Our farm-equipment dealers keep asking for a powered back-assist suit. Their customers are vegetable and fruit growers whose people stoop, lift crates and walk the rows all day. The hands still carry the crate; the suit takes load off the lower back, as much as a pull of 250 N along the back of the body would. People must be able to bend to 90 degrees at the hips in 0.7 s, come up again in 1 s, walk without a fight and kneel on one knee. If the power goes or someone hits the stop with a gloved hand, the suit has to let go. It must never hold anyone bent over.

Plan on 500 a year. The whole suit should weigh 3 kg. It has to run four hours on a charge at about 10 W average, with a battery that swaps by hand and charges on the chargers the dealers already sell for lithium packs of 25.2 V nominal, 29.4 V full. It gets rain, mud and sweat, so IP55. Any hard housing on the back can be 220 mm wide at most and stand no more than 100 mm off the back, or people can't sit on a tractor. One size, for waists up to 90 cm. Dealers must be able to change worn parts with hand tools.

I want to build it for under 800 euros. We have our own milling, turning, sheet metal, welding, printing and sewing rooms, and the usual suppliers round us for castings, mouldings, gears, heat treatment, plating, springs, rubber, cut foam and circuit boards. Tell me early if one of these numbers can't be had.

## Design

**Where the pull runs**

I start with the body. If a pull runs down the back about 120 mm behind the hip joints, 250 N gives 30 N·m of help. At 90 degrees of bend, and 150 mm behind the joints at most, the path grows by 150 × π/2 = 236 mm. A smooth movement peaks at about 1.88 times its mean speed, so a 1 s lift asks 0.44 m/s and a 0.7 s stoop 0.63 m/s.

The obvious layout is a motor at each hip with a rigid link down each thigh. Each side then has to give 15 N·m, so I pay for two motors, two reducers and a frame stiff enough to react them. That makes both 3 kg and 800 euros harder to reach. A winch between the shoulder blades that pulls the shoulders toward the backs of the legs needs one motor and no frame.

Both legs must share that pull. If I tie two leg belts to a fixed yoke, each step has to drag the motor round. Instead the winch's 25 mm belt carries a ring with an 18 mm roller, and a second belt, 20 mm wide, runs over the roller to both knees. Each branch can move 80 mm either way, and both legs feel the same force.

**A winch that can be pulled backward**

The pod has 400 mm of belt travel, 275 out and 125 in. The drum has a 30 mm core, and at its fullest the belt runs at 20.5 mm radius. There 250 N needs 5.1 N·m. A 42 mm brushless motor gives 0.2 N·m rated, so with 94% efficiency I need 27.3:1.

A worm would hold a posture without current, but it would also hold the wearer, which the brief forbids. One spur pair with a 14-tooth pinion at module 0.7 needs a wheel 268 mm across, wider than the whole housing may be. Two stages of 14:74 give 27.9:1 and run backward easily. Rated pull is then 0.2 × 27.9 × 0.94 / 0.0205 = 256 N on the full drum, and more on an emptier one. On an empty 21 V pack, with the drum at 17 mm, the belt winds in at about 0.6 m/s under 250 N.

The price is that posture is held by current: 9.8 A through 0.134 ohm, or 13 W of heat at full pull. With power off, relays open two motor phases and the belt runs out freely. The stop is a 22 mm mushroom button on a small unit at the right hip, and it carries the control supply itself.

A latch trips at 15.4 A. That is 8.1 N·m at the drum, or 475 N on the belt when stooped, while it winds in. When the wearer pulls the belt out, the losses add: 15.4 × 0.02 × 27.9 / 0.94 = 9.1 N·m, or 538 N at the drum. Rubbing on the lip where the belt leaves the pod, with a friction taken as 0.2 over 38 degrees, multiplies that by e^(0.2 × 0.663) = 1.14, to 614 N, and I size the load path below the pod for that. The leg buckles are aluminium, good for 600 N steady and 2 kN before they break, because one leg may take it all until the trip lets go. The roller's 6 mm stainless axle sees about 105 MPa and the ring's pin, just as thick, about 127, against a yield point of at least 190. The drum's left bearing carries 45% of the belt's pull and the overhung gear, 242 and 447 N, which pull some 70 degrees apart and make 577 N together; a stainless 698 has a static rating of about 0.7 kN.

The first wheel turns at 1,900 rpm close to the wearer's head, so it is acetal, on a brass hub. The second stage takes 375 N at the teeth and is steel with hardened teeth. Gear frame, lid and drum housing are milled from 6061. Castings would still need every bearing seat machined, and 500 a year doesn't repay their tools.

**A wet belt in a dry box**

The belt brings rain and mud in with it. I let the drum turn in its own cup, open only at a 31 by 18 mm hatch, with a shaft seal between drum and gears. An acetal guide closes the hatch down to a slot for the belt, and a foam gasket joins guide and cover. An acetal lip lines the cover's window. Its mouth flares over 47 degrees; a stoop bends the belt by 38.

The base is moulded in PA6-GF30, since it carries the winch, the boards and the harness. Cover and battery lid are PC-ABS mouldings. These shapes, with their bosses and seal channels, are worth a tool at this volume; the lid's catch and the hip unit's case and clip are small enough to print in PA12. A sponge cord seals the cover, and foam the lid.

Four hours at 10 W is 40 Wh. Seven lithium cells at 25.2 V and 1.8 Ah hold 45 Wh and match the dealers' chargers in voltage. The pack lies at the top of the pod over the controller, behind a lid with a hand catch, and plugs onto a terminal block. When it is full or hot, a stoop's energy goes into a 5.6 ohm resistor bolted to the drum housing. Wires run clear of the closed gear case. One sealed M8 lead goes down to the hip, and none to the legs.

**Carrying it on a person**

The pod's pull goes to the shoulders through webbing that runs from the back panel over both pads. A 14 by 2 mm stainless bar bridges each strap and is screwed to the base, so the 2 mm polypropylene panel isn't peeled forward. Below the pod a polypropylene spine plate narrows to 78 mm and runs on as a tail over the sacrum. The ring slides there on a sole 56 mm wide. A moulded crosspiece bridges its path with a tunnel 122 by 42.5 mm. Pads, belt and cuffs are die-cut; most straps are webbing cut to length, which needs no tool at all.

**Building and servicing it**

The winch is finished on the bench: drum, housing, gears, motor, grease and lid. Then the belt goes in through the hatch, where a 4 mm pin in its sewn loop locks it in the drum. Winch and boards are screwed to the base, the cover goes on, then the harness, ring, second belt and crosspiece.

To change the main belt, a dealer draws the ring out below the crosspiece and pulls its pin, takes out six M4 screws to free the back panel, then six M3 to free the cover, and draws the guide out of the hatch. The gear case stays shut. It is hand-tool work, but the back panel and its pad have to come off first, because the cover's screws lie behind them.

**Against the brief**

- Pull of 250 N: met on paper at the drum for a lift, as the motor's peak of 0.28 N·m gives 359 N when it is fullest. Not shown for steady work: the rated 256 N rests on an assumed 94% efficiency, and below 92% it falls short. I have to measure the drive, and gear it lower if it does. What the belt loses by rubbing on lip and sole in a stoop, and how long the motor stays cool enough in the closed pod, are to be tested.
- Bend to 90 degrees: met on paper for the winch, which has 275 mm of belt for 236, but missed for the side straps. They run from waist belt to thighs behind the hip joints, without slack, and in the model's plain webbing would tighten first, so they must be cut from elastic webbing that stretches to twice its length, which isn't in the model yet: about 400 mm hang free, and a stoop draws them out to 400 + 236 = 636 at most. How hard they pull against the stoop, and whether they still hold the leg belts up when the drum runs free, are to be tested.
- Up in 1 s: met, 0.6 m/s for 0.44.
- Down in 0.7 s: to be tested. On an empty pack the motor feeds back by itself from about 0.7 m/s. A faster stoop meets rising drag until the trip lets go.
- Walking: to be tested; the roller allows 80 mm each way.
- Kneeling on one knee: missed. The link that keeps the leg belts together is taut at an estimated 165 mm between the legs, and kneeling with the front thigh level asks 120 × π/2 = 188, or 236 at 150 mm behind the joints; once the link is taut, the front leg takes the whole pull. Second belt and link must be lengthened to allow 236, or 118 mm each way at the roller, which brings the leg buckles lower. I have to work out how ring and belts then hang, and test them in kneeling and walking, together with the elastic side straps. The model below still has the short ones and can't be released with them.
- Letting go: relays and stop see to it; the drag that gears and motor leave on the belt is to be tested.
- Mass of 3 kg: missed. Pod contents and shells come to about 1.97 kg, harness and belts to 1.28, so about 3.3 kg in all. The tail with its pad, the anchor bars and the metal buckles are part of that, and I keep them. Will 3.3 kg do for you? If not, I have to work out where else 0.3 kg can come off, and what that costs.
- Four hours at 10 W: met on paper with a new pack, 45 Wh for 40; a pack aged below 88% falls short and has to be replaced. Holding full pull without a break would empty the pack in less than 3.5 hours.
- Battery: met for voltage and for changing by hand. That the chargers' contacts fit the pack is still to be tested.
- IP55: to be tested.
- Housing: met, 194 mm wide and 89 mm off the back with its pad.
- Waist: met, 730 to 1,030 mm round.
- Hand tools: met for the main belt, with the detour above, and for all that is screwed on. Missed for single pads and straps, which are sewn in and change as whole sections, and for the roller, which changes with its ring. Will your dealers take such sections as spare parts? If not, the pads need hook tape, the straps buckles in place of their seams and the roller a removable axle, which adds weight. The model below has neither these nor a lighter build; both wait for your answers.
- 800 euros: not costed. Before release I have to add up suppliers' prices, moulds and our own hours. One motor, plain spur gears, few moulds and cut webbing serve it.

design.py (build123d, millimetres) builds the pieces and their assembly, and ends with product, the parts list, where each made piece names the folder of its shop programs. Its other words: bodies: what moves as one, the first standing still; joins: how the copies of a body hold; joints: a tree, each at 0 in the pose drawn; holds_by: the pair that keeps a setting, or hand, or load; lifted: off the floor for this move; couples: gears, screws, belts and cables; cables: drawn only; order: each copy with the way it comes from, and how far; show: about six seconds of the product at work; stands: false if it is held, hung or bolted down; mounted: what a wall, door or bench holds; slings: cloth or cord fast to two bodies; in_place: wound, tied or threaded where it sits; yearly: how many are made in a year; spec: the ratings, loads, sizes and flows of such a product; turn: leaves its place by turning; drives: what moves each axis; tools: tool points with their payload. Part 1 of 4:

FILE: design.py
"""Belt-winding back assist suit: a winch in the back pod pulls both knee cuffs through an equalising roller."""

import functools
import math

from build123d import *


# x runs to the wearer's right, y forward, z up. The suit hangs with its cuffs just on z = 0.
UP = (Align.CENTER, Align.CENTER, Align.MIN)
DOWN = (Align.CENTER, Align.CENTER, Align.MAX)
SIDES = (1, -1)  # right, left
TAP_DRILL = {3: 2.5, 4: 3.3}
CLEAR = {3: 3.4, 4: 4.5}
INSERT_L, INSERT_HOLE = 6, 5.6  # the hole for an M4 heat-set insert of 6.3 over its knurl
WASHER = {3: (3.2, 7, 0.5), 4: (4.3, 9, 0.8)}  # nylon, to seal a screw's hole: bore, outside, thickness
SCREW_WELL = {3: 9, 4: 9.6}
PILOT = 2.35  # for 2.9 mm thread-forming screws

# ---- Pod: its pieces have X across, Y up from its foot, Z out from the wearer's back
POD_FOOT = 780
POD_H = 260
WALL, DRAFT = 2.2, 1
RIM = [(77, 0, 20), (79, 100, 100), (98, 212, 14), (56, POD_H, 12)]  # right half of an outline: x, y, corner radius
WAIST = [(72, 7.5, 18), (73, 100, 100), (79, 218, 25), (50, 254, 16)]
CREST = [(68, 9.5, 16), (69, 100, 100), (75, 216, 25), (47, 250, 16)]
SKIRT_Z, WAIST_Z, CREST_Z = 10, 36, 84
CROWN = [(-5, 66, 55, 1.1), (40, 62, 70, 1.1), (85, 57, 78, 1.1), (130, 55, 81, 1), (175, 54, 80, 0.9), (220, 50, 73, 0.7), (265, 40, 57, 0.5)]  # y, half width, height, slope of the side facet
CROWN_SAG = 1.5
BROW, BROW_SLOPE, BROW_R = (234, 69), 40, 2  # a short facet falls from the back face to the pod's top: y and z of its crease
CREASE, EDGE_R = 3, 5  # blend of the facets' creases, radius of the outer edge
FLOOR = 2.5
LIP, LIP_Z = 1.6, 7
CORD_D, CORD_SQUEEZED = 2.5, 1.6  # sponge cord under the cover
COVER_Z = FLOOR + CORD_SQUEEZED
COVER_INSET = LIP + 0.4
EYE_AT, EYE_SIZE, EYE_BAR = (66, 1), (34, 22), 3.5  # strap eyes at the pod's foot
EYE_LEAN = 20
EYE_DEEP = 6.5
PILLARS = [(side * x, y, top) for x, y, top in ((60, 24, 48), (64, 140, 44), (40, 240, 32)) for side in SIDES]  # cover screws
BAR_ENDS = [(20, 242), (68, 228)]  # either side of a shoulder anchor
PANEL_FEET, BAR_SCREWS = [(side * 62, 112) for side in SIDES], [(side * x, y) for x, y in BAR_ENDS for side in SIDES]
PANEL_SCREWS = PANEL_FEET + BAR_SCREWS
SPINE_SCREWS = [(0, 26), (8, 84), (-8, 84)]
BOSS_D, RIB = 7.2, 1.5
BASE_RIBS = [(0, 129, 146, RIB), (0, 172, 160, RIB), (0, 231, 120, RIB), (0, 72, 134, RIB), (-41, 120, RIB, 222), (33, 120, RIB, 222)]  # x, y, length in x and y

# Battery lid and well
SEAM_Y, SEAM_Z, SEAM_GAP = 105, 62, 0.8
DECK_SLOPE = 7.5  # the lid's seam falls toward the top of the pod
WELL_AT, WELL_SIZE, WELL_Z = (0, 170), (100, 76), 35
BATTERY = (98.6, 74.6, 30)  # seven pouch cells with their protection board
TERMINAL_Y, TERMINAL_SIZE, TERMINAL_SCREW_X = 194, (24, 8), 18
TONGUE_X, TONGUE_W, TONGUE_L, TONGUE_Z, TONGUE_T = 28, 16, 3, 73.2, 1.8
CATCH_W, CATCH_Y, CATCH_Z, CATCH_SCREW = 32, 254, 20, (9, 247.5)
CATCH_BARB = 1.3  # more than the lid's play
LEDGE_Z = 45.5
LUG_Y, LUG_SIZE, LUG_LEAN, LUG_PLAY = 226, (8, 3.2, 4), 15, 0.3  # two lugs on the deck keep the lid from sliding off its tongues; their faces lean with its swing
LID_GASKET, LID_GASKET_T, LID_GASKET_SQUEEZED = 5.5, 2, 1.2

# ---- Winch: its pieces have X up the pod from the drum's axis, Y out from the wearer's back, Z along the shafts
DRUM_Y, DRUM_Z = 44, 35.5
MODULE, PINION_TEETH, WHEEL_TEETH, SHIFT, BACKLASH = 0.7, 14, 74, 0.3, 0.05
STAGE = WHEEL_TEETH / PINION_TEETH
CENTRES = MODULE * (PINION_TEETH + WHEEL_TEETH) / 2
COUNTER_X, MOTOR_X = CENTRES, 2 * CENTRES
DRUM_BEARING = (8, 19, 6, 11.5)  # 698: bore, outside, width, inner ring
COUNTER_BEARING = (5, 13, 4, 7.6)  # 695
BEARING_FIT, SLIDING_SEAT = 0.007, 0.009  # seats: M7 where pressed, H7 where the ring slides
JOURNAL_FIT, SLIDING_JOURNAL = 0.004, 0.008  # ground journals: k5 where pressed, g6 where the ring slides
SEAL, SEAL_LEAD_IN = (10, 20, 5), (8.8, 2)  # the shaft's cone starts inside the free lip: diameter, length
CORE_D, FLANGE_D, DRUM_GAP, FLANGE_T = 30, 42, 27, 1.5
DRUM_HALF = DRUM_GAP / 2 + FLANGE_T
ANCHOR_PIN, ANCHOR_AT = (4, 24), (9, 6.6)  # it lies in the belt's sewn loop, which then can't be drawn through the drum's slot
ANCHOR_SLOT, ANCHOR_POCKET, ANCHOR_FLOOR, ANCHOR_LONG = 3.2, 6.4, 4, 25.8
CROSS_PIN = (3, 24)
FRAME_FACE, MOTOR_FACE, FRAME_FLOOR, FRAME_RIM, SPIGOT_TOP = -18, -23, -29, -48, -16
FRAME_R, FRAME_MOTOR_R, FRAME_FOOT = 30, 22.5, (-27, 80)
POCKET_R, POCKET_MOTOR_R = 27, 19.5
LEFT_BEARING_Z, RIGHT_BEARING_Z, BEARING_SHOULDER = -27.5, 17, 16.5
SEAL_FLOOR, CUP_FLOOR, SPIGOT_D = SPIGOT_TOP - SEAL[2] - 0.3, RIGHT_BEARING_Z - 0.5, 43.96
DRUM_SEAT, HOUSING_SEAT = DRUM_BEARING[1] - BEARING_FIT, DRUM_BEARING[1] + SLIDING_SEAT  # the frame's bearing locates the drum, and the housing's floats
LID_SEAT, COUNTER_SEAT = COUNTER_BEARING[1] - BEARING_FIT, COUNTER_BEARING[1] + SLIDING_SEAT
SEAT_RELIEF = (3, 0.5)  # behind a bearing: smaller across, deeper
M3_DEEP, M4_DEEP, DOWEL_DEEP = 7, 6.7, 7
PAD_END, CUP_SEAT = COUNTER_X + 0.5, DRUM_BEARING[2] + 0.8
GEAR_LID_T, GEAR_LID_BOSS = 2, (18, 5.8)
EAR_CIRCLE, EAR_R = 30.5, 3.6
EARS = [(EAR_CIRCLE * math.cos(math.radians(a)), EAR_CIRCLE * math.sin(math.radians(a))) for a in (160, 50, -32)]
LID_SCREWS = [EARS[0], (CENTRES / 2, 26.3), (CENTRES / 2, -26.3), (MOTOR_X + 14, -24)]
DOWELS = [(-22.5, -24.5), (MOTOR_X - 6, -24.5)]
DOWEL, DOWEL_SLIP = (3, 8), 3.03
FRAME_FEET = [(-14.5, -23.5), (MOTOR_X + 14.5, -31)]  # x, z of the M4 holes in the frame's underside
HOUSING_BORE, HOUSING_R, HOUSING_FLANGE, HOUSING_TOP = 44, 24.5, 4, 25
HOUSING_FOOT, HOUSING_FOOT_X = -25, 20
HOUSING_FEET = [(-15, 20.5), (15, 20.5)]
HATCH_Y, HATCH = -14, (31, 18, 3.2)  # the housing's opening, through which the belt is changed: length, width, corner
EXIT_Y, GUIDE_SLOT = -18.8, (26.4, 5.4)  # the slot keeps the belt off the drum's flanges, and passes it straight from the emptiest drum to the fullest
GUIDE_NECK, GUIDE_FLANGE, GUIDE_HIGH, GUIDE_SPIGOT = (35.4, 6), 42, 25, 3.5
GUIDE_MOUTH, EXIT_WINDOW = (31, 10, 1.3), (31, 10)  # sunk in the guide's sloping face; in the cover
EXIT_LIP_PRESS, EXIT_LIP_FLANGE, EXIT_LIP_NOSE = 0.09, (34, 11.2, 1.8), 4  # the exit lip lines the cover's window, and stands out of it
FLARE_R, FLARE_ANGLE = 5, 47  # of the lip's mouth; a stoop bends the belt by 38 degrees at most
EXIT_GASKET, EXIT_GASKET_HOLE, EXIT_GASKET_T, EXIT_GASKET_SQUEEZED = (41, 18), (34.6, 12), 3, 2
OUTPUT_Z, OUTPUT_W, OUTPUT_HEX, OUTPUT_HUB = -36, 6, 7, 11
OUTPUT_HOLES = (6, 11, 29)  # count, diameter, pitch circle
SECOND_PINION_Z, SECOND_PINION_W = -37, 7.5
WHEEL_Z, WHEEL_W, WHEEL_HEX = -46.4, 7.4, 6
WHEEL_BORE, HUB_PRESS, HUB_FLANGE = 14, 0.08, 17
COUNTER_PLAY = 0.2  # endwise
PINION_Z, PINION_W = -47, 9.5
CLIP_SHAFT, CLIP_GROOVE, CLIP_T, CLIP_SLOT = 6, 5.7, 0.7, 0.8  # DIN 471
MOTOR_D, MOTOR_L, MOTOR_PILOT, MOTOR_SHAFT, MOTOR_SCREW_PITCH = 42, 68, 22, 5, 22
MOTOR_FLAT, MOTOR_FLAT_L, MOTOR_PLAY = 2, 9.6, 0.025  # the shaft's flat, from its axis; the gap takes retaining compound
ENCODER_D, ENCODER_L = 36, 14
MOTOR_SCREWS = [(MOTOR_X + a * MOTOR_SCREW_PITCH / 2, b * MOTOR_SCREW_PITCH / 2) for a in SIDES for b in SIDES]
MOTOR_RATED, MOTOR_PEAK, MOTOR_RPM, EFFICIENCY = 0.2, 0.28, 10000, 0.94  # at the belt: upright 270 N rated, 375 N peak and 0.73 m/s; stooped 310 N, 435 N and 0.64 m/s
RESISTOR, RESISTOR_FOOT, RESISTOR_TAGS, RESISTOR_THREAD = (27.3, 14, 14.8), 2, 51, 5  # 25 W in an aluminium case, which the drum housing cools
RESISTOR_SCREWS = [(side * 9.15, side * 9.9) for side in SIDES]
FUSE_D, FUSE_L, FUSE_LUG, FUSE_AT = 4.6, 12, (5.6, 0.5), (-4.5, -0.6)  # the thermal fuse lies against the resistor; its lug, and its near end from the lug's screw

# ---- Belts and equaliser
WEB, NARROW, THIN_WEB, WEB_T = 25, 20, 15, 1  # widths of webbing, and its thickness
BELT_EDGE_R = 2  # of the mouth that the first belt runs through
COIL_R, COIL_TURNS = 19, 4  # 420 mm of the first belt lie on the drum
COIL_PITCH = 0.8
BELT_R = COIL_R + WEB_T / 2
BELT_Y = BELT_R - DRUM_Z
WIND_IN, PAY_OUT, STRIDE = 125, 275, 80
ROLLER_Z = 585  # behind the crosspiece
ROLLER_D, ROLLER_FLANGE, ROLLER_GAP, ROLLER_L = 18, 22, 21, 23.4  # its axis points fore and aft, so that both branches spread in its plane
AXLE_D, AXLE_PRESS, PIN_BORE, ROLLER_BORE = 6, 0.03, 6.02, 6.1
RING_W, RING_T, RING_CHEEK_R, RING_EAR_R, RING_PIN_Y = 34, 28.6, 8, 5.5, 35
RING_WINDOW, RING_ROOF, RING_NOTCH, RING_NOTCH_Y = ROLLER_L + 0.4, 13.4, WEB + 1, 27  # the roof keeps a slack belt between the flanges
SOLE = [(28, -13.5, 14), (28, 17, 14), (RING_W / 2, RING_NOTCH_Y, 0)]  # the cheek on the wearer's side is widened to a sole, on which the ring slides
SOLE_FLAT, SOLE_EDGE = 25, 0.8  # how far up it is flat; its chamfer
TWIST = (12, 72)  # down each branch, where it makes a quarter turn to lie flat on the leg
LINK_Z, LINK_LOW = 494, 414  # it keeps the two branches together, and hangs slack enough for a lift from one knee
EYE_R, EYE_TAIL, STOP_FOLD = 2.5, 30, 12  # sewn eyes round buckle bars; the end that is sewn double, so that it can't run out
LEG_TAIL, CHEST_TAIL, RIB_TAIL, STRAP_TAIL = 80, 55, 40, 115  # free ends, by which the straps are let out
WAIST_TAIL, WAIST_PLEATS, PLEAT_R = 42, 3, 1  # folded up; they let the belt out from 730 to 1030 round
BUCKLE_25 = dict(strap=25, wide=31, high=8, long=49, socket=31, slot=3.5, bar=3.2, wall=1.4, ring=6, slots=1)  # side-release buckle for 25 mm webbing
BUCKLE_20 = dict(strap=20, wide=26, high=7.5, long=42, socket=27, slot=3.2, bar=2.8, wall=1.3, ring=5, slots=1)  # one to a leg, in aluminium: 2 kN to break, against 475 N if one leg takes the whole pull at the trip
BUCKLE_38 = dict(strap=38, wide=43.5, high=8.5, long=71, socket=49, slot=4, bar=4, wall=1.5, ring=7.5, slots=2)  # at the front of the waist, set at both ends
ADJUSTER_BAR = 13  # from its middle

# ---- Electrics
BOARD_AT, BOARD_SIZE, BOARD_T, BOARD_Z, BOARD_R = (0, 184), (104, 96), 1.6, 9, 3  # it lies head down, with its tall power plugs beyond the battery's well
BOARD_HOLES = [(a * 47, b * 43) for a in SIDES for b in SIDES]
SENSOR_AT, SENSOR_SIZE, SENSOR_HOLES = (-69, 196), (20, 38), [(0, 14.5), (0, -14.5)]
SENSOR_SOCKET = (0, -5.5)
POWER_PLUG, MOTOR_PLUG, SIGNAL_PLUG = (3.96, 8.5, 9.4, 16.5), (3.5, 5.4, 8, 16), (2, 4.5, 6, 8)  # JST VH, AMASS MR30 and JST PH: pitch, depth, height of the header, and with its plug
SOCKETS = {  # x, y, poles, kind
    "battery": (-33, -41, 4, POWER_PLUG), "brake": (-15, -41, 2, POWER_PLUG), "motor": (18, -41, 3, MOTOR_PLUG),
    "encoder": (-47, 23, 8, SIGNAL_PLUG), "switch": (-47, 4, 5, SIGNAL_PLUG), "sensor": (47, 12, 4, SIGNAL_PLUG),
}
PIN_HOLE = {POWER_PLUG: 1.7, MOTOR_PLUG: 1.9}
LEAD_D, GROMMET_HOLE = 3.5, 7
PORT_X, PORT_Y, PORT_Z = 43, 5.3, 18.5  # the hip lead's M8 socket, on a spot face in the cover's foot
PORT_THREAD, PORT_SPOT, PORT_WALL, PORT_L, PORT_PLUG_L = 10, 15, 2.4, 15, 33

# ---- Harness
PLATE_T, FACING_T, PAD_T = 2, 1, 5  # thicknesses
BACK_PANEL = [(72, 98, 8), (90, 213, 14), (56, 255, 8)]
BACK_PAD = [(66, 8, 16), (71, 140, 80), *BACK_PANEL[1:]]  # every screw's head is sunk in it
SCREW_RECESS = 9
SPINE_NECK, SPINE_FOOT, SPINE_TOP, SPINE_BOTTOM = 39, 85, 95, -228
SPINE_COLLAR, SPINE_FLARE = [(SPINE_NECK, -40), (48, 0)], [(SPINE_NECK, -50), (SPINE_FOOT, -150)]  # the neck widens in an arc toward the pod, and toward the crosspiece
SPINE_BINDING = 7
TAIL_HALF, TAIL_END, TAIL_R, TAIL_BORDER = 36, -365, 22, 3  # the plate runs on behind the flaps, as the ring's track over the sacrum; how far its pad stands out
CROSS_Y = -180  # from the pod's foot
CROSS = [(0, 168, 57, 8), (14, 166, 55, 8)], [(10, 150, 52, 8), (34, 128, 46, 7), (46, 106, 42, 7)]  # plinth and hump: z, length, height, corner
CROSS_BADGE, CROSS_DISH = (50, 20, 0.8), (38, 15)  # a round dish lies either side of the badge: x, diameter
TUNNEL, TUNNEL_FLARE = [(61, -1, 0), (60.4, 33, 8), (51, 42.5, 8)], 1  # half its section
CROSS_SCREWS = [(a * 73, b * 17) for a in SIDES for b in SIDES]
FLAP_TOP, FLAP_T = 571, 1.5
FLAP = [(2, 0, 4), (2, -105, 60), (30, -194, 5), (72, -194, 5), (77, -120, 100), (74, 0, 4)]
SHOULDER_W, SHOULDER_X, SHOULDER_Y, SHOULDER_Z = 50, 104, 128, 868  # the pad's lower front end
SHOULDER_RISE, SHOULDER_R, SHOULDER_SLOPE, SHOULDER_BACK = 270, 16, 42, 105
SHOULDER_DRIFT = (22, 0.18)  # inward at the top; then for each mm toward the pod
ANCHOR_Z, ANCHOR_DRIFT = 965, 0.135  # webbing carries the pull from the back panel over the whole pad, outward by this for each mm
BAR_W, BAR_T, BAR_WASHER = 14, 2, (4.3, 12, WEB_T)  # a bar bridges each anchor, and takes its forward pull straight to the base; the anchor is sewn only below it
WING_X, WING_Z, WING_H, WING_T, LINER_T, BINDING = (26, 153), 848, 94, 4, 2, 9
WING_TAB = 22  # the chest strap's end, turned round the wing's tip
RIB_Z, RIB_H, RIB_BACK, RIB_WIDE, RIB_R = 872, 85, 70, 130, 5  # the band round the ribs: how far it lies on the back panel, and how far it is wide
RIB_FOLD, RIB_SPLAY, RIB_END = 108, 22, 30
HIP_X, WAIST_Y, WAIST_GAP = 132, 132, 38  # outside of the waist belt's side; middle of its front and the gap there
WAIST_R = (10, 36)  # behind, in front
WAIST_BACK_Z, WAIST_FRONT_Z, WAIST_H, WAIST_DROOP = 600, 566, 60, 17
LUMBAR_PEAK = (50, 674)
STRAP_X, STRAP_R = 114, 20  # front, hip and side straps hang in one line
FRONT_STRAP_Z, FRONT_KNEE_Z, ADJUSTER_Z, HIP_KNEE_Z, HIP_ADJUSTER_Z = 905, 858, 725, 657, 599
SEAT_Z, SEAT_W, SEAT_T, SEAT_R, SEAT_LEVEL, SEAT_RISE = 440, 50, 2, 30, 60, 30  # level behind the seat, then rising round the hips
SIDE_STRAP_END = 165
LEG_X, LEG_LEAN, LEG_SWING = 100, 7, 8  # the cuff's lower edge, how the leg's straps spread, and how the cuff tips back under its buckle
CUFF, CUFF_T, CUFF_R = (96, 62, 185), 4, 6  # as it hangs; opened out, its ends meet on a leg of 350 round
KNEE_HOLLOW, KNEECAP_R = (60, 84, 25), 32
CUFF_STRAP_W, CUFF_STRAP_T, CUFF_STRAP_AT = 38, 2, (24, 161)  # below and above the knee
HOOK_T, HOOK_FRONT = 1, 36
FORK_AT, FORK_END, LEG_BUCKLE_AT = 305, 150, 398  # up the leg from the cuff's lower edge
FORK_SPREAD, FORK_LAP, BUCKLE_LEAN = 44, 35, 10
HIP_UNIT, HIP_UNIT_Y, HIP_WALL, HIP_BACK_T = (38, 52, 30), 64, 2, 1.5
HIP_SCREWS = [(a * 11.5, b * 18) for a in SIDES for b in SIDES]
HIP_GASKET_T, HIP_GASKET_SQUEEZED, HIP_COLLAR = 2, 1.3, 4.8
JAW_W, JAW_REACH, JAW_BITE, JAW_HOOK = 34, 20, 0.6, 4.5  # the belt clip
BUTTON_D, BEZEL, SOLDER_DEEP = 12, 1.5, 21.5
STOP_Y, STOP_D, STOP_HIGH, STOP_TRAVEL = -6, 22, 9, 3  # the power button is a mushroom, alone on the outer face
MODE_Z, MODE_TRAVEL = 14.5, 1.5  # the mode button lies flush in the upper end, where the wearer sees its lamp


def sin(degrees):
    return math.sin(math.radians(degrees))


def cos(degrees):
    return math.cos(math.radians(degrees))


def tan(degrees):
    return math.tan(math.radians(degrees))


def mirrored(half):
    """The corners of a whole outline, from those of its right half."""
    return [*half, *[(-x, *rest) for x, *rest in reversed(half)]]


def outline(corners, inset=0):
    """A face from corners (x, y, radius)."""
    with BuildSketch() as plan:
        area = sum(a[0] * b[1] - b[0] * a[1] for a, b in zip(corners, [*corners[1:], corners[0]]))
        Polygon(*[c[:2] for c in corners[:: 1 if area > 0 else -1]], align=None)
        for x, y, radius in corners:
            if radius:
                fillet(plan.vertices().sort_by_distance((x, y, 0))[0], radius)
        if inset:
            offset(amount=-inset)
    return plan.sketch


def stack(levels):
    """A solid ruled through (z, face) levels."""
    with BuildPart() as solid:
        for z, face in levels:
            with BuildSketch(Plane.XY.offset(z)):
                add(face)
        loft(ruled=True)
    return solid.part


def oblong(x, y, long, high, radius):
    with BuildSketch() as plan:
        with Locations((x, y)):
            RectangleRounded(long, high, radius)
    return plan.sketch


def post(x, y, d, z, height, draft=DRAFT):
    """A drafted round, d across at z, that narrows over its height (downward, if that is negative)."""
    with BuildPart() as cone:
        with BuildSketch(Plane.XY.offset(z)):
            with Locations((x, y)):
                Circle(d / 2)
        extrude(amount=height, taper=draft)
    return cone.part


def slab(x, y, long, high, z, height, draft=DRAFT, radius=0.5):
    """A drafted block, long by high at z, that narrows over its height."""
    lean = 2 * abs(height) * tan(draft)
    return stack([(z, oblong(x, y, long, high, radius)), (z + height, oblong(x, y, long - lean, high - lean, max(radius - lean / 2, 0.2)))])


def turned(*profile):
    """A solid of revolution about Z from (diameter, z) corners."""
    with BuildPart() as solid:
        with BuildSketch(Plane.XZ):
            Polygon(*[(d / 2, z) for d, z in profile], align=None)
        revolve(axis=Axis.Z)
    return solid.part


# ================================================================ Pod

DECK = Plane((0, SEAM_Y, SEAM_Z), x_dir=(1, 0, 0), z_dir=(0, sin(DECK_SLOPE), cos(DECK_SLOPE)))
WELL_ON_DECK = (WELL_AT[1] - SEAM_Y) / cos(DECK_SLOPE)
EXIT_Z = DRUM_Z + EXIT_Y
FOOT_LEAN = math.degrees(math.atan2(WAIST[0][1] - COVER_INSET, WAIST_Z - SKIRT_Z))  # so the cover's lower wall squeezes the exit gasket as it goes on
FOOT_Y = COVER_INSET + (EXIT_Z - SKIRT_Z) * tan(FOOT_LEAN)  # where the belt leaves
LUG_Z = SEAM_Z - (LUG_Y - SEAM_Y) * tan(DECK_SLOPE)
DRIVE_PADS = [*[(z, DRUM_Y + x, DRUM_Z - FRAME_R) for x, z in FRAME_FEET], *[(z, DRUM_Y + x, DRUM_Z + HOUSING_FOOT) for x, z in HOUSING_FEET]]
BOARD_BOSSES = [(at[0] + x, at[1] + y) for at, holes in ((BOARD_AT, BOARD_HOLES), (SENSOR_AT, SENSOR_HOLES)) for x, y in holes]


def crown(wall):
    """The pod's crowned back with a facet down each side."""
    with BuildPart() as roof:
        for k, (y, half, high, slope) in enumerate(CROWN):
            before, after = CROWN[max(k - 1, 0)], CROWN[min(k + 1, len(CROWN) - 1)]
            top = high - wall * math.hypot(1, (after[2] - before[2]) / (after[0] - before[0]))
            half -= 0.4 * wall * slope
            edge, far, ease = top - CROWN_SAG, 60, CREASE - wall / 2
            poles = [(half / 2, top), (half - 2 * ease, edge + 0.35), (half - ease, edge + 0.18), (half, edge), *[(half + d, edge - d * slope) for d in (ease, 2 * ease, far / 2, far)]]
            poles = mirrored([*reversed(poles)])
            with BuildSketch(Plane.XZ.offset(-y)):
                with BuildLine():
                    BSpline(poles, [0] * 3 + list(range(len(poles) - 2)) + [len(poles) - 3] * 3, 3)
                    Polyline(poles[-1], (-half - far, -far), (half + far, -far), poles[0])
                make_face()
        loft()
    return roof.part


@functools.cache
def pod_skin(wall=0):
    """Cover and lid as one solid; with a wall, the room inside them."""
    levels = [(COVER_Z - wall, RIM, COVER_INSET - 0.15), (SKIRT_Z, RIM, COVER_INSET), (WAIST_Z, WAIST, 0), (CREST_Z, CREST, 0)]
    with BuildPart() as skin:
        add(stack([(z, outline(mirrored(half), inset + wall)) for z, half, inset in levels]))
        add(crown(wall), mode=Mode.INTERSECT)
        flanks = [e for f in skin.faces() if abs(f.bounding_box().min.Z - WAIST_Z) < 0.01 for e in f.edges()]
        fillet([e for e in flanks if min(v.Z for v in e.vertices()) > WAIST_Z + 1], EDGE_R - wall)
        brow = Plane((0, *BROW), x_dir=(1, 0, 0), z_dir=(0, sin(BROW_SLOPE), cos(BROW_SLOPE))).offset(-wall)
        split(bisect_by=brow, keep=Keep.BOTTOM)
        if wall < BROW_R:
            fillet(skin.faces().filter_by(brow).edges(), BROW_R - wall)
    return skin.part


def above_deck(y, drop, lean):
    """All that lies over the deck, lowered by drop, from a drafted face at y on."""
    z = SEAM_Z - drop / cos(DECK_SLOPE) - (y - SEAM_Y) * tan(DECK_SLOPE)
    with BuildPart() as wedge:
        with BuildSketch(Plane.YZ):
            Polygon((y, z), (y + 200, z - 200 * tan(DECK_SLOPE)), (y + 200, z + 40), (y + 40 * tan(lean), z + 40), align=None)
        extrude(amount=120, both=True)
    return wedge.part


def cover_hollows(wall=0):
    """What is sunk into the cover from outside: the lid's deck, the battery well and the catch's bay."""
    return [
        above_deck(SEAM_Y - wall, wall, -DRAFT),
        slab(*WELL_AT, WELL_SIZE[0] + 2 * wall, WELL_SIZE[1] + 2 * wall, WELL_Z - wall, 40, -DRAFT, 5 + wall),
        slab(0, CATCH_Y + 4, CATCH_W + 1 + 2 * wall, 32 + 2 * wall, CATCH_Z - wall, 40, -DRAFT, 2 + wall),
    ]


COVER_PILOTS = [(side * x, y, z) for x, y, z in ((TERMINAL_SCREW_X, TERMINAL_Y, WELL_Z), (*CATCH_SCREW, CATCH_Z)) for side in SIDES]


def beyond_lugs(play):
    """All that lies up the pod from the lugs' leaning faces, which are moved back by play."""
    with BuildPart() as wedge:
        with BuildSketch(Plane.YZ):
            Polygon(*[(LUG_Y - play + z * tan(LUG_LEAN) + more, LUG_Z + z) for z, more in ((-5, 0), (-5, 30), (40, 30), (40, 0))], align=None)
        extrude(amount=60, both=True)
    return wedge.part


@functools.cache
def cover_outside():
    wide, thick, high = LUG_SIZE
    with BuildPart() as outside:
        add(pod_skin())
        add(cover_hollows(), mode=Mode.SUBTRACT)
        add([slab(side * TONGUE_X, LUG_Y, wide, 2 * thick, LUG_Z - 1, high + 1, 2) & beyond_lugs(0) for side in SIDES])
    return outside.part


def cover_pins():
    """Blind holes for the screws of terminal block and catch, and the opening for the block."""
    return [*[post(x, y, PILOT + 0.05, z + 1, -9, 0.5) for x, y, z in COVER_PILOTS], slab(0, TERMINAL_Y, TERMINAL_SIZE[0] + 0.6, TERMINAL_SIZE[1] + 0.6, WELL_Z + 1, -WALL - 1.5)]


@functools.cache
def cover_room():
    """The inside of the cover, less its bosses."""
    with BuildPart() as room:
        add(pod_skin(WALL))
        add(cover_hollows(WALL), mode=Mode.SUBTRACT)
        for x, y, top in PILLARS:
            add(post(x, y, BOSS_D, top, 24, -DRAFT / 2) - post(x, y, 4.04, top, 24, DRAFT / 2), mode=Mode.SUBTRACT)  # for an M3 insert
        for x, y, z in COVER_PILOTS:
            add(post(x, y, 6, z - 1, -8.6), mode=Mode.SUBTRACT)
        for side in SIDES:  # closed pockets for the lid's tongues
            add(slab(side * TONGUE_X, SEAM_Y - 3, TONGUE_W + 4.5, 6, TONGUE_Z - 2, 12, -DRAFT), mode=Mode.SUBTRACT)
        add(slab(PORT_X, 0, PORT_SPOT + 4, 2 * (PORT_Y + PORT_WALL), PORT_Z - PORT_SPOT / 2 - WALL, 22, -DRAFT / 2), mode=Mode.SUBTRACT)  # a pad for the socket's nut
    return room.part


def along_y(x, z, wide, high, radius, y, length):
    """A drafted prism along Y, wide by high at y, that narrows over its length."""
    return Plane.XZ.location * slab(x, z, wide, high, -y, -length, DRAFT, radius)


def cover_windows():
    """The exit lip's seat, and the socket's spot face and hole, in the lower wall."""
    spot, hole = post(PORT_X, PORT_Z, PORT_SPOT + 0.3, 2, -2 - PORT_Y), post(PORT_X, PORT_Z, PORT_THREAD + 0.4, 2, -3 - PORT_Y - PORT_WALL, 0.5)
    window = extrude(Plane.XZ.offset(2) * oblong(0, EXIT_Z, *EXIT_WINDOW, 2), amount=-10, mode=Mode.PRIVATE)
    return [window, Plane.XZ.location * (spot + hole)]


def tongue_pockets():
    """The gasket lifts each tongue by 0.1 against its pocket's roof; the room under it lets the lid tilt."""
    return [along_y(side * TONGUE_X, TONGUE_Z + TONGUE_T / 2 - 0.2, TONGUE_W + 1, TONGUE_T + 0.6, 0.5, SEAM_Y + 1, -TONGUE_L - 1.5) for side in SIDES]


def make_cover():
    with BuildPart() as cover:
        add(cover_outside())
        add(cover_room(), mode=Mode.SUBTRACT)
        add([*cover_pins(), *cover_windows(), *tongue_pockets()], mode=Mode.SUBTRACT)
    return cover.part


def lid_notch(wall=0):
    return slab(0, CATCH_Y + 6, CATCH_W + 1 + 2 * wall, 19 + 2 * wall, LEDGE_Z - wall, 30, -DRAFT, 2 + wall)


@functools.cache
def lid_outside():
    with BuildPart() as outside:
        add(pod_skin())
        add(above_deck(SEAM_Y + SEAM_GAP, -0.3, DRAFT), mode=Mode.INTERSECT)
        add(lid_notch(), mode=Mode.SUBTRACT)  # the catch hooks over the notch's floor
    return outside.part


@functools.cache
def lid_room():
    """The inside of the lid, less the collar that presses the gasket and the ribs that hold the battery down and meet the lugs."""
    wide, high = WELL_SIZE[0] + LID_GASKET + 1.6, WELL_SIZE[1] + LID_GASKET + 2.6
    with BuildPart() as collar:
        add(slab(*WELL_AT, wide + RIB, high + RIB, WELL_Z + 10, 45, -0.5, 8.6))
        add(slab(*WELL_AT, wide - RIB, high - RIB, WELL_Z + 10, 45, 0.5, 8.6 - RIB), mode=Mode.SUBTRACT)
        split(bisect_by=DECK.offset(LID_GASKET_SQUEEZED))
    with BuildPart() as room:
        add(pod_skin(WALL))
        add([collar.part, lid_notch(1.8)], mode=Mode.SUBTRACT)
        for side in SIDES:
            add(slab(side * TONGUE_X, WELL_AT[1], 1.2, 56, WELL_Z + BATTERY[2] + 0.4, 22, -0.5), mode=Mode.SUBTRACT)
            stop = slab(side * TONGUE_X, WELL_AT[1] + high / 2 + 12, RIB, 24, LUG_Z, 30, -0.5) - beyond_lugs(LUG_PLAY)
            add(stop & above_deck(SEAM_Y, -LID_GASKET_SQUEEZED - 0.2, DRAFT), mode=Mode.SUBTRACT)
    return room.part


def lid_tongues():
    reach = TONGUE_L + SEAM_GAP
    tips = [slab(side * TONGUE_X, SEAM_Y - TONGUE_L + (reach + 2) / 2, TONGUE_W, reach + 2, TONGUE_Z, TONGUE_T) for side in SIDES]
    roots = [slab(side * TONGUE_X, SEAM_Y + SEAM_GAP + 0.5, TONGUE_W + 1, 4, TONGUE_Z, 4.5, -DRAFT) for side in SIDES]
    return [*tips, *[root & above_deck(SEAM_Y + SEAM_GAP, -0.3, DRAFT) for root in roots]]


def make_battery_lid():
    with BuildPart() as lid:
        add(lid_outside())
        add(lid_room(), mode=Mode.SUBTRACT)
        add(lid_tongues())
    return lid.part


def lid_gasket_pattern():
    wide, high = WELL_SIZE[0] + 1.6, WELL_SIZE[1] + 2.6
    with BuildSketch() as flat:
        RectangleRounded(wide + 2 * LID_GASKET - 2, high + 2 * LID_GASKET - 2, 10)
        RectangleRounded(wide, high, 5.5, mode=Mode.SUBTRACT)
    return flat.sketch, LID_GASKET_T


def make_lid_gasket():
    return folded(*lid_gasket_pattern())


def make_lid_catch():
    hook = CATCH_Y - 1 - CATCH_BARB
    with BuildPart() as catch:
        with BuildSketch(Plane.YZ):
            Polygon((CATCH_Y - 11, CATCH_Z), (CATCH_Y + 2, CATCH_Z), (CATCH_Y + 2, LEDGE_Z + 3), (CATCH_Y + 4.5, LEDGE_Z + 6), (CATCH_Y + 3, LEDGE_Z + 7.5), (CATCH_Y + 0.4, LEDGE_Z + 5), (hook, LEDGE_Z + 0.9), (hook, LEDGE_Z + 0.1), (CATCH_Y + 0.4, LEDGE_Z + 0.1), (CATCH_Y + 0.4, CATCH_Z + 3.5), (CATCH_Y - 0.6, CATCH_Z + 2.5), (CATCH_Y - 11, CATCH_Z + 2.5), align=None)
        extrude(amount=CATCH_W / 2 - 0.5, both=True)
        with Locations(*[(side * CATCH_SCREW[0], CATCH_SCREW[1], CATCH_Z) for side in SIDES]):
            Cylinder(CLEAR[3] / 2, 3, align=UP, mode=Mode.SUBTRACT)
    return catch.part


def base_pins():
    """What is cored from the wearer's side: the pillars' and pads' screw wells and the harness inserts' holes."""
    wells = [(x, y, SCREW_WELL[3], top - FLOOR, 3) for x, y, top in PILLARS] + [(x, y, SCREW_WELL[4], top - FLOOR, 4) for x, y, top in DRIVE_PADS]
    return [
        *[post(x, y, d, 0, deep) for x, y, d, deep, _ in wells],
        *[post(x, y, CLEAR[m], deep, FLOOR, 0) for x, y, _, deep, m in wells],
        *[post(x, y, INSERT_HOLE, 0, INSERT_L + 1, 0) for x, y in PANEL_SCREWS + SPINE_SCREWS],
    ]


@functools.cache
def base_solid():
    rim = mirrored(RIM)
    inner = COVER_INSET + WALL + 0.4
    with BuildPart() as base:
        add(stack([(0, outline(rim)), (LIP_Z, outline(rim, 0.15))]))
        add(stack([(FLOOR, outline(rim, LIP + 0.05)), (LIP_Z, outline(rim, LIP - 0.05))]), mode=Mode.SUBTRACT)
        with BuildPart():  # with the outer lip it forms the channel for the sealing cord
            add(stack([(FLOOR, outline(rim, inner)), (LIP_Z, outline(rim, inner + 0.1))]))
            add(stack([(FLOOR, outline(rim, inner + RIB)), (LIP_Z, outline(rim, inner + RIB - 0.1))]), mode=Mode.SUBTRACT)
        with BuildPart():
            for side in SIDES:
                at = Pos(side * EYE_AT[0], EYE_AT[1]) * Rot(0, 0, side * EYE_LEAN)
                add(at * slab(0, 0, *EYE_SIZE, 0, EYE_DEEP, DRAFT, 10))
                add(at * slab(0, 0, EYE_SIZE[0] - 2 * EYE_BAR, EYE_SIZE[1] - 2 * EYE_BAR, 0, EYE_DEEP, -DRAFT, 6.5), mode=Mode.SUBTRACT)
            add(stack([(0, outline(rim, 0.8)), (LIP_Z, outline(rim, 0.8))]), mode=Mode.SUBTRACT)
        add([slab(*rib, FLOOR, 2.5) for rib in BASE_RIBS])
        add([
            *[post(x, y, SCREW_WELL[3] + 4, FLOOR, top - FLOOR) for x, y, top in PILLARS],
            *[post(x, y, SCREW_WELL[4] + 4.6, FLOOR, top - FLOOR) for x, y, top in DRIVE_PADS],
            *[post(x, y, 2 * INSERT_HOLE, FLOOR, INSERT_L + 3 - FLOOR) for x, y in PANEL_SCREWS + SPINE_SCREWS],
            *[post(x, y, 6.2, FLOOR, BOARD_Z - FLOOR) for x, y in BOARD_BOSSES],
        ])
        add([post(x, y, PILOT + 0.05, BOARD_Z, 1.8 - BOARD_Z, 0.5) for x, y in BOARD_BOSSES], mode=Mode.SUBTRACT)
    return base.part


def make_base():
    with BuildPart() as base:
        add(base_solid())
        add(base_pins(), mode=Mode.SUBTRACT)
    return base.part


def make_sealing_cord():
    path = outline(mirrored(RIM), COVER_INSET + WALL / 2 - 0.1).wire()
    with BuildPart() as cord:
        with BuildSketch(Plane(path @ 0, z_dir=path % 0)):
            Circle(CORD_D / 2)
        sweep(path=path)
    return cord.part


# ================================================================ Winch


def gear_outline(teeth, shift):
    """Involute teeth of 20 degrees, one of them centred on +X."""
    pitch = MODULE * teeth / 2
    base, tip, root = pitch * cos(20), pitch + MODULE * (1 + shift), pitch - MODULE * (1.25 - shift)
    involute = lambda r: math.tan(a := math.acos(min(base / r, 1))) - a
    half = lambda r: (MODULE * (math.pi / 2 + 2 * shift * tan(20)) - BACKLASH) / (2 * pitch) + involute(pitch) - involute(r)
    start = max(base, root)
    radii = [start + (tip - start) * f for f in (0, 0.15, 0.4, 0.7, 1)]
    polar = lambda r, a: (r * math.cos(a), r * math.sin(a))
    edges = []
    for k in range(teeth):
        middle, step = 2 * math.pi * k / teeth, 2 * math.pi / teeth
        for way in SIDES:
            edges.append(Edge.make_spline([polar(r, middle + way * half(r)) for r in radii]))
            if root < base:
                edges.append(Edge.make_line(polar(root, middle + way * half(base)), polar(base, middle + way * half(base))))
        edges.append(Edge.make_three_point_arc(*[polar(tip, middle + way * half(tip)) for way in (-1, 0, 1)]))
        edges.append(Edge.make_three_point_arc(polar(root, middle + half(start)), polar(root, middle + step / 2), polar(root, middle + step - half(start))))
    return Face(Wire.combine(edges)[0])


def tip_diameter(teeth, shift):
    return MODULE * (teeth + 2 + 2 * shift)


def gear_case_outline():
    """Round both wheels and the motor's face, with a flat underside."""
    lean = math.degrees(math.acos((FRAME_R - FRAME_MOTOR_R) / CENTRES))
    with BuildSketch() as plan:
        with Locations((0, 0), (COUNTER_X, 0)):
            Circle(FRAME_R)
        with Locations((MOTOR_X, 0)):
            Circle(FRAME_MOTOR_R)
        Polygon((0, 0), (MOTOR_X, 0), (MOTOR_X + FRAME_MOTOR_R * cos(lean), FRAME_MOTOR_R * sin(lean)), (COUNTER_X + FRAME_R * cos(lean), FRAME_R * sin(lean)), (COUNTER_X, FRAME_R), (0, FRAME_R), align=None)
        add(outline([(FRAME_FOOT[0], -FRAME_R, 4), (FRAME_FOOT[1], -FRAME_R, 4), (FRAME_FOOT[1], 0, 0), (FRAME_FOOT[0], 0, 0)]))
        with Locations(EARS[0]):
            Circle(EAR_R)
        fillet(inner_corners(plan.sketch_local), 5.5)
    return plan.sketch


def inner_corners(sketch):
    """The corners of an outline that point into it."""
    face = sketch.face()
    round_it = lambda v: sum(face.is_inside(Vector(v) + Vector(cos(a), sin(a)) * 0.05) for a in range(3, 360, 10))
    return [v for v in face.outer_wire().vertices() if round_it(v) > 19]


def gear_pocket():
    with BuildSketch() as plan:
        with Locations((0, 0), (COUNTER_X, 0)):
            Circle(POCKET_R)
        with Locations((MOTOR_X, 0)):
            Circle(POCKET_MOTOR_R)
        fillet(inner_corners(plan.sketch_local), 2)
    return plan.sketch


def frame_pad():
    """The raised face that the drum housing is screwed to."""
    with BuildSketch() as plan:
        add(gear_case_outline())
        with Locations((PAD_END, 0)):
            Rectangle(100, 100, align=(Align.MIN, Align.CENTER), mode=Mode.SUBTRACT)
    return plan.sketch


def make_gear_frame():
    with BuildPart() as frame:
        with BuildSketch(Plane.XY.offset(FRAME_RIM)):
            add(gear_case_outline())
        extrude(amount=MOTOR_FACE - FRAME_RIM)
        with BuildSketch(Plane.XY.offset(MOTOR_FACE)):
            add(frame_pad())
        extrude(amount=FRAME_FACE - MOTOR_FACE)
        add(turned((0, FRAME_FACE), (SPIGOT_D, FRAME_FACE), (SPIGOT_D, SPIGOT_TOP - 0.4), (SPIGOT_D - 0.8, SPIGOT_TOP), (0, SPIGOT_TOP)))
        with BuildSketch(Plane.XY.offset(FRAME_RIM)):
            add(gear_pocket())
        extrude(amount=FRAME_FLOOR - FRAME_RIM, mode=Mode.SUBTRACT)
        add(turned((0, FRAME_FLOOR), (BEARING_SHOULDER, FRAME_FLOOR), (BEARING_SHOULDER, LEFT_BEARING_Z), (DRUM_SEAT, LEFT_BEARING_Z), (DRUM_SEAT, SEAL_FLOOR), (SEAL[1], SEAL_FLOOR), (SEAL[1], SPIGOT_TOP - 0.4), (SEAL[1] + 0.8, SPIGOT_TOP), (0, SPIGOT_TOP)), mode=Mode.SUBTRACT)
        with Locations((COUNTER_X, 0, FRAME_FLOOR)):
            add(blind_seat(COUNTER_SEAT, COUNTER_BEARING[2]), mode=Mode.SUBTRACT)
        with Locations((MOTOR_X, 0, FRAME_FLOOR)):
            Cylinder(MOTOR_PILOT / 2, MOTOR_FACE - FRAME_FLOOR, align=UP, mode=Mode.SUBTRACT)
        with Locations(*[(x, y, FRAME_FLOOR) for x, y in MOTOR_SCREWS]):
            Cylinder(CLEAR[3] / 2, MOTOR_FACE - FRAME_FLOOR, align=UP, mode=Mode.SUBTRACT)
        with Locations(*[(x, y, FRAME_FACE) for x, y in EARS]):
            add(tapped(3, M3_DEEP), mode=Mode.SUBTRACT)
        with Locations(*[Location((x, y, FRAME_RIM), (180, 0, 0)) for x, y in LID_SCREWS]):
            add(tapped(3, M3_DEEP), mode=Mode.SUBTRACT)
        with Locations(*[Location((x, y, FRAME_RIM), (180, 0, 0)) for x, y in DOWELS]):
            add(drilled(DOWEL[0], DOWEL_DEEP), mode=Mode.SUBTRACT)
        with Locations(*[Location((x, -FRAME_R, z), (90, 0, 0)) for x, z in FRAME_FEET]):
            add(tapped(4, M4_DEEP), mode=Mode.SUBTRACT)
    return frame.part


def drilled(d, deep):
    """A blind hole down from z = 0, with the drill's point."""
    return turned((0, 0), (0, -deep - d / 2 * tan(20)), (d, -deep), (d, 0))


def tapped(m, deep):
    """A blind thread down from z = 0, drilled 1.5 mm deeper."""
    core = TAP_DRILL[m]
    return turned((0, 0), (0, -deep - 1.5 - core / 2 * tan(20)), (core, -deep - 1.5), (core, -deep), (m, -deep), (m, 0))


def blind_seat(d, wide):
    """A bearing's seat up from z = 0, with a lead-in, and relieved behind the inner ring."""
    relief, floor = d - SEAT_RELIEF[0], wide + SEAT_RELIEF[1]
    return turned((0, 0), (d + 0.6, 0), (d, 0.3), (d, wide), (relief, wide), (relief, floor), (0, floor))


def make_gear_lid():
    with BuildPart() as lid:
        with BuildSketch(Plane.XY.offset(FRAME_RIM)):
            add(gear_case_outline())
        extrude(amount=-GEAR_LID_T)
        with Locations((COUNTER_X, 0, FRAME_RIM)):
            Cylinder(GEAR_LID_BOSS[0] / 2, GEAR_LID_BOSS[1], align=DOWN)
            add(blind_seat(LID_SEAT, COUNTER_BEARING[2] + COUNTER_PLAY), rotation=(180, 0, 0), mode=Mode.SUBTRACT)
        for places, d in ((LID_SCREWS, CLEAR[3]), (DOWELS, DOWEL_SLIP)):
            with Locations(*[(x, y, FRAME_RIM) for x, y in places]):
                Cylinder(d / 2, GEAR_LID_T, align=DOWN, mode=Mode.SUBTRACT)
    return lid.part


def housing_outline(ears=False):
    with BuildSketch() as plan:
        Circle(HOUSING_R)
        add(outline([(-HOUSING_R, HOUSING_FOOT, 2), (HOUSING_FOOT_X, HOUSING_FOOT, 2), (HOUSING_FOOT_X, 0, 0), (-HOUSING_R, 0, 0)]))
        fillet(inner_corners(plan.sketch_local), 6.5)
        if ears:
            for x, y in EARS:
                with Locations((x / 2, y / 2)):
                    SlotCenterToCenter(EAR_CIRCLE, 2 * EAR_R, rotation=math.degrees(math.atan2(y, x)))
            add(outline([(0, HOUSING_FOOT, 0), (EARS[2][0] + EAR_R, HOUSING_FOOT, 4), (EARS[2][0] + EAR_R, EARS[2][1], 0), (0, EARS[2][1], 0)]))
            fillet(inner_corners(plan.sketch_local), 3.2)
    return plan.sketch


def hatch():
    """The belt's way out of the housing, which drains it when the wearer stoops. It runs in to the drum's middle, so no edge lies under the belt."""
    return Plane.YZ.offset(-HOUSING_R) * oblong(HATCH_Y, 0, HATCH[1], HATCH[0], HATCH[2])

def make_drum_housing():
    with BuildPart() as housing:
        with BuildSketch(Plane.XY.offset(FRAME_FACE)):
            add(housing_outline())
        extrude(amount=HOUSING_TOP - FRAME_FACE)
        with BuildSketch(Plane.XY.offset(FRAME_FACE)):
            add(housing_outline(ears=True))
        extrude(amount=HOUSING_FLANGE)
        add(turned((0, FRAME_FACE), (HOUSING_BORE + 0.8, FRAME_FACE), (HOUSING_BORE, FRAME_FACE + 0.4), (HOUSING_BORE, CUP_FLOOR), (0, CUP_FLOOR)), mode=Mode.SUBTRACT)
        with Locations((0, 0, CUP_FLOOR)):
            add(blind_seat(HOUSING_SEAT, CUP_SEAT), mode=Mode.SUBTRACT)
        with Locations(*[(x, y, FRAME_FACE) for x, y in EARS]):
            Cylinder(CLEAR[3] / 2, HOUSING_FLANGE, align=UP, mode=Mode.SUBTRACT)
        extrude(hatch(), amount=HOUSING_R, mode=Mode.SUBTRACT)
        with Locations(*[(x, y, HOUSING_TOP) for x, y in RESISTOR_SCREWS]):
            add(tapped(3, RESISTOR_THREAD), mode=Mode.SUBTRACT)
        with Locations(*[Location((x, HOUSING_FOOT, z), (90, 0, 0)) for x, z in HOUSING_FEET]):
            add(tapped(4, M4_DEEP), mode=Mode.SUBTRACT)
    return housing.part


GUIDE_L = DRUM_Y - HOUSING_R - FOOT_Y - WALL - EXIT_GASKET_SQUEEZED / cos(FOOT_LEAN)
GUIDE_FACE = Plane((0, 0, -GUIDE_L), x_dir=(1, 0, 0), z_dir=(0, sin(FOOT_LEAN), cos(FOOT_LEAN)))  # parallel to the cover's wall
GUIDE_BLANK = math.ceil(GUIDE_L + EXIT_GASKET[1] / 2 * tan(FOOT_LEAN))


def guide_outlines():
    """Spigot, neck, flange, the belt's slot and the sunk mouth."""
    middle = (EXIT_GASKET[1] - GUIDE_HIGH) / 2
    spigot = oblong(0, EXIT_Y - HATCH_Y, HATCH[0] + 0.09, HATCH[1] + 0.09, HATCH[2] + 0.05)
    return spigot, oblong(0, middle, GUIDE_NECK[0], GUIDE_HIGH, 2), oblong(0, middle, GUIDE_FLANGE, GUIDE_HIGH, 2), oblong(0, 0, *GUIDE_SLOT, 1.6), oblong(0, 0, *GUIDE_MOUTH[:2], 4)


def make_exit_guide():
    """Its spigot points along +Z, and +Y is toward the wearer."""
    spigot, neck, flange, slot, mouth = guide_outlines()
    floor = GUIDE_MOUTH[2] - GUIDE_L
    with BuildPart() as guide:
        extrude(neck, amount=-GUIDE_NECK[1])
        extrude(Pos(0, 0, -GUIDE_NECK[1]) * flange, amount=GUIDE_NECK[1] - GUIDE_BLANK)
        extrude(spigot, amount=GUIDE_SPIGOT)
        extrude(slot, amount=GUIDE_BLANK, both=True, mode=Mode.SUBTRACT)
        chamfer(guide.faces().sort_by(Axis.Z)[-1].edges(), 0.4)
        extrude(Pos(0, 0, floor) * mouth, amount=-GUIDE_BLANK, mode=Mode.SUBTRACT)
        fillet(guide.faces().filter_by(Plane.XY).sort_by(Axis.Z)[1].inner_wires()[0].edges(), BELT_EDGE_R)
        split(bisect_by=GUIDE_FACE)
    return guide.part


INNER_WALL = GUIDE_FACE.offset(-EXIT_GASKET_SQUEEZED)  # of the cover, at the window
EXIT_LIP_END = FOOT_Y - EXIT_LIP_NOSE - DRUM_Y + HOUSING_R


def exit_lip_outside():
    """Placed like the guide. Its neck is pressed into the window from inside, and its flange is shut in between wall and guide."""
    wide, high, thick = EXIT_LIP_FLANGE
    slope = high / 2 * tan(FOOT_LEAN)
    root = INNER_WALL.origin.Z + slope
    with BuildPart() as neck:
        add(slab(0, 0, *[size + EXIT_LIP_PRESS for size in EXIT_WINDOW], root, EXIT_LIP_END - root, DRAFT / 2, 2.05))
        split(bisect_by=INNER_WALL, keep=Keep.BOTTOM)
    with BuildPart() as outside:
        add(slab(0, 0, wide, high, root - 2 * slope - 0.5, 2 * (slope + thick), DRAFT / 2, 2))
        split(bisect_by=INNER_WALL)
        split(bisect_by=INNER_WALL.offset(thick), keep=Keep.BOTTOM)
        add(neck.part)
    return outside.part


def exit_lip_way():
    """The belt's way through the lip, which flares outward like a trumpet."""
    throat = EXIT_LIP_END + FLARE_R * sin(FLARE_ANGLE)
    with BuildPart() as way:
        add(slab(0, 0, *GUIDE_SLOT, throat - FLARE_R, 3 * FLARE_R, DRAFT / 2, 1.6))
        with Locations((0, 0, throat - FLARE_R)):
            Box(*[size + 3 * FLARE_R for size in GUIDE_SLOT], 1, align=DOWN)
        fillet(way.faces().filter_by(Plane.XY).sort_by(Axis.Z)[1].inner_wires()[0].edges(), FLARE_R)
    return way.part


def make_exit_lip():
    with BuildPart() as lip:
        add(exit_lip_outside())
        add(exit_lip_way(), mode=Mode.SUBTRACT)
    return lip.part


def exit_gasket_pattern():
    with BuildSketch() as flat:
        RectangleRounded(*EXIT_GASKET, 2)
        RectangleRounded(*EXIT_GASKET_HOLE, 2, mode=Mode.SUBTRACT)
    return flat.sketch, EXIT_GASKET_T


def make_exit_gasket():
    return folded(*exit_gasket_pattern())


def anchor_slot(wide):
    """Across the drum's core, beside its bore."""
    return Plane.ZX * oblong(0, ANCHOR_AT[0], ANCHOR_LONG, wide, 1.55)


def make_drum():
    bore, gap = SEAL[0], DRUM_GAP / 2
    with BuildPart() as drum:
        add(turned((bore + 0.8, -DRUM_HALF), (FLANGE_D, -DRUM_HALF), (FLANGE_D, -gap), (CORE_D, -gap), (CORE_D, gap), (FLANGE_D, gap), (FLANGE_D, DRUM_HALF), (bore + 0.8, DRUM_HALF), (bore, DRUM_HALF - 0.4), (bore, 0.4 - DRUM_HALF)))
        extrude(anchor_slot(ANCHOR_SLOT), amount=CORE_D / 2, both=True, mode=Mode.SUBTRACT)
        extrude(Pos(0, ANCHOR_FLOOR) * anchor_slot(ANCHOR_POCKET), amount=CORE_D / 2, mode=Mode.SUBTRACT)
        Cylinder(CROSS_PIN[0] / 2, CORE_D + 2, rotation=(90, 0, 0), mode=Mode.SUBTRACT)
    return drum.part


def drum_shaft_profile():
    """The housing's bearing is pressed on it beforehand, and the frame's is backed from the gears' side, so that no fitting force goes through the balls."""
    journal, end, clip = DRUM_BEARING[0] + JOURNAL_FIT, RIGHT_BEARING_Z + DRUM_BEARING[2], OUTPUT_Z - CLIP_SLOT
    body, shoulder, corners = SEAL[0] - 0.02, LEFT_BEARING_Z + DRUM_BEARING[2], DRUM_BEARING[0] - 0.1
    return [(CLIP_SHAFT - 0.6, clip - 0.9), (CLIP_SHAFT, clip - 0.6), (CLIP_SHAFT, clip), (CLIP_GROOVE, clip), (CLIP_GROOVE, OUTPUT_Z), (corners - 0.7, OUTPUT_Z), (corners, OUTPUT_Z + 0.35), (corners, LEFT_BEARING_Z), (journal, LEFT_BEARING_Z + 0.3), (journal, shoulder), (SEAL_LEAD_IN[0], shoulder), (body, shoulder + SEAL_LEAD_IN[1]), (body, RIGHT_BEARING_Z - 0.3), (body - 0.6, RIGHT_BEARING_Z), (journal, RIGHT_BEARING_Z), (journal, end - 0.4), (journal - 0.8, end)]


def shaft(profile):
    return turned((0, profile[0][1]), *profile, (0, profile[-1][1]))


def hex_flats(across, z, long):
    """What milling a hexagon takes off a shaft."""
    with BuildPart() as chips:
        with BuildSketch(Plane.XY.offset(z)):
            Circle(across)
            RegularPolygon(across / 2, 6, major_radius=False, mode=Mode.SUBTRACT)
        extrude(amount=long)
    return chips.part


def make_drum_shaft():
    with BuildPart() as piece:
        add(shaft(drum_shaft_profile()))
        add(hex_flats(OUTPUT_HEX - 0.03, OUTPUT_Z, LEFT_BEARING_Z - OUTPUT_Z), mode=Mode.SUBTRACT)
        Cylinder(CROSS_PIN[0] / 2, CORE_D, rotation=(90, 0, 0), mode=Mode.SUBTRACT)
    return piece.part


def make_output_gear():
    count, d, circle = OUTPUT_HOLES
    with BuildPart() as gear:
        with BuildSketch(Plane.XY.offset(OUTPUT_Z)):
            add(gear_outline(WHEEL_TEETH, -SHIFT))
            with PolarLocations(circle / 2, count):
                Circle(d / 2, mode=Mode.SUBTRACT)
        extrude(amount=OUTPUT_W)
        with Locations((0, 0, OUTPUT_Z)):
            Cylinder(OUTPUT_HUB / 2, LEFT_BEARING_Z - OUTPUT_Z - 0.05, align=UP)
        with BuildSketch(Plane.XY.offset(OUTPUT_Z)):
            RegularPolygon(OUTPUT_HEX / 2, 6, major_radius=False)
        extrude(amount=2 * OUTPUT_W, mode=Mode.SUBTRACT)
    return gear.part


def countershaft_profile():
    """The frame's bearing is pressed on it beforehand, and the lid's slides on, so that no fitting force goes through the balls."""
    bore, _, wide, _ = COUNTER_BEARING
    sliding, pressed = bore - SLIDING_JOURNAL, bore + JOURNAL_FIT
    tip, top, clip, seat = tip_diameter(PINION_TEETH, SHIFT), SECOND_PINION_Z + SECOND_PINION_W, WHEEL_Z - CLIP_SLOT, 6.8
    return [(sliding - 0.6, FRAME_RIM - wide), (sliding, FRAME_RIM - wide + 0.3), (sliding, FRAME_RIM), (CLIP_SHAFT, FRAME_RIM), (CLIP_SHAFT, clip), (CLIP_GROOVE, clip), (CLIP_GROOVE, WHEEL_Z), (seat, WHEEL_Z), (seat, SECOND_PINION_Z), (tip, SECOND_PINION_Z), (tip, top), (seat, top), (seat, FRAME_FLOOR), (pressed, FRAME_FLOOR), (pressed, FRAME_FLOOR + wide - 0.3), (pressed - 0.6, FRAME_FLOOR + wide)]


def make_countershaft():
    with BuildPart() as piece:
        add(shaft([(min(d, 8), z) for d, z in countershaft_profile()]))
        with BuildSketch(Plane.XY.offset(SECOND_PINION_Z)):
            add(gear_outline(PINION_TEETH, SHIFT))
        extrude(amount=SECOND_PINION_W)
        add(hex_flats(WHEEL_HEX - 0.03, WHEEL_Z, SECOND_PINION_Z - WHEEL_Z), mode=Mode.SUBTRACT)
    return piece.part


def make_first_wheel():
    with BuildPart() as wheel:
        with BuildSketch(Plane.XY.offset(WHEEL_Z)):
            add(gear_outline(WHEEL_TEETH, -SHIFT))
            Circle(WHEEL_BORE / 2, mode=Mode.SUBTRACT)
        extrude(amount=WHEEL_W)
    return wheel.part


def wheel_hub_profile():
    seat, shoulder = WHEEL_BORE + HUB_PRESS, WHEEL_Z + WHEEL_W
    return [(seat - 1, WHEEL_Z), (seat, WHEEL_Z + 0.5), (seat, shoulder), (HUB_FLANGE, shoulder), (HUB_FLANGE, SECOND_PINION_Z - 0.05)]


def make_wheel_hub():
    """Its knurled seat spares the acetal wheel the hexagon's flank pressure."""
    with BuildPart() as hub:
        add(shaft(wheel_hub_profile()))
        with BuildSketch(Plane.XY.offset(WHEEL_Z)):
            RegularPolygon(WHEEL_HEX / 2, 6, major_radius=False)
        extrude(amount=2 * WHEEL_W, mode=Mode.SUBTRACT)
    return hub.part


def make_motor_pinion():
    with BuildPart() as pinion:
        with BuildSketch(Plane.XY.offset(PINION_Z)):
            add(gear_outline(PINION_TEETH, SHIFT))
        extrude(amount=PINION_W)
        with BuildSketch(Plane.XY.offset(PINION_Z)):
            Circle(MOTOR_SHAFT / 2)
            with Locations((MOTOR_FLAT, 0)):
                Rectangle(MOTOR_SHAFT, MOTOR_SHAFT, align=(Align.MIN, Align.CENTER), mode=Mode.SUBTRACT)
        extrude(amount=PINION_W, mode=Mode.SUBTRACT)
    return pinion.part


def make_motor_stator():
    """Its face lies on z = 0, with the encoder at the far end."""
    with BuildPart() as motor:
        add(turned((MOTOR_SHAFT + 0.1, -2), (MOTOR_PILOT - 0.8, -2), (MOTOR_PILOT - 0.04, -1.6), (MOTOR_PILOT - 0.04, 0), (MOTOR_D - 1, 0), (MOTOR_D, 0.5), (MOTOR_D, MOTOR_L - 1), (MOTOR_D - 2, MOTOR_L), (ENCODER_D, MOTOR_L), (ENCODER_D, MOTOR_L + ENCODER_L - 1), (ENCODER_D - 2, MOTOR_L + ENCODER_L), (0, MOTOR_L + ENCODER_L), (0, MOTOR_L + 8), (MOTOR_SHAFT + 0.1, MOTOR_L + 8), (MOTOR_SHAFT + 0.1, MOTOR_L - 7), (19, MOTOR_L - 7), (19, 7), (MOTOR_SHAFT + 0.1, 7)))
        with Locations(*[(x - MOTOR_X, y) for x, y in MOTOR_SCREWS]):
            Cylinder(1.5, 6, align=UP, mode=Mode.SUBTRACT)
    return motor.part


def make_motor_rotor():
    tip, d = PINION_Z - MOTOR_FACE, MOTOR_SHAFT - MOTOR_PLAY
    with BuildPart() as rotor:
        add(shaft([(d - 1.4, tip), (d, tip + 0.7), (d, 7.2), (18, 7.2), (18, MOTOR_L - 7.2), (d, MOTOR_L - 7.2), (d, MOTOR_L + 7)]))
        with Locations((MOTOR_FLAT - MOTOR_PLAY / 2, 0, tip)):
            Box(MOTOR_SHAFT, MOTOR_SHAFT, MOTOR_FLAT_L, align=(Align.MIN, Align.CENTER, Align.MIN), mode=Mode.SUBTRACT)
    return rotor.part


def bearing_inner(bore, outside, wide, race):
    return turned((bore, 0), (race, 0), (race, wide), (bore, wide))
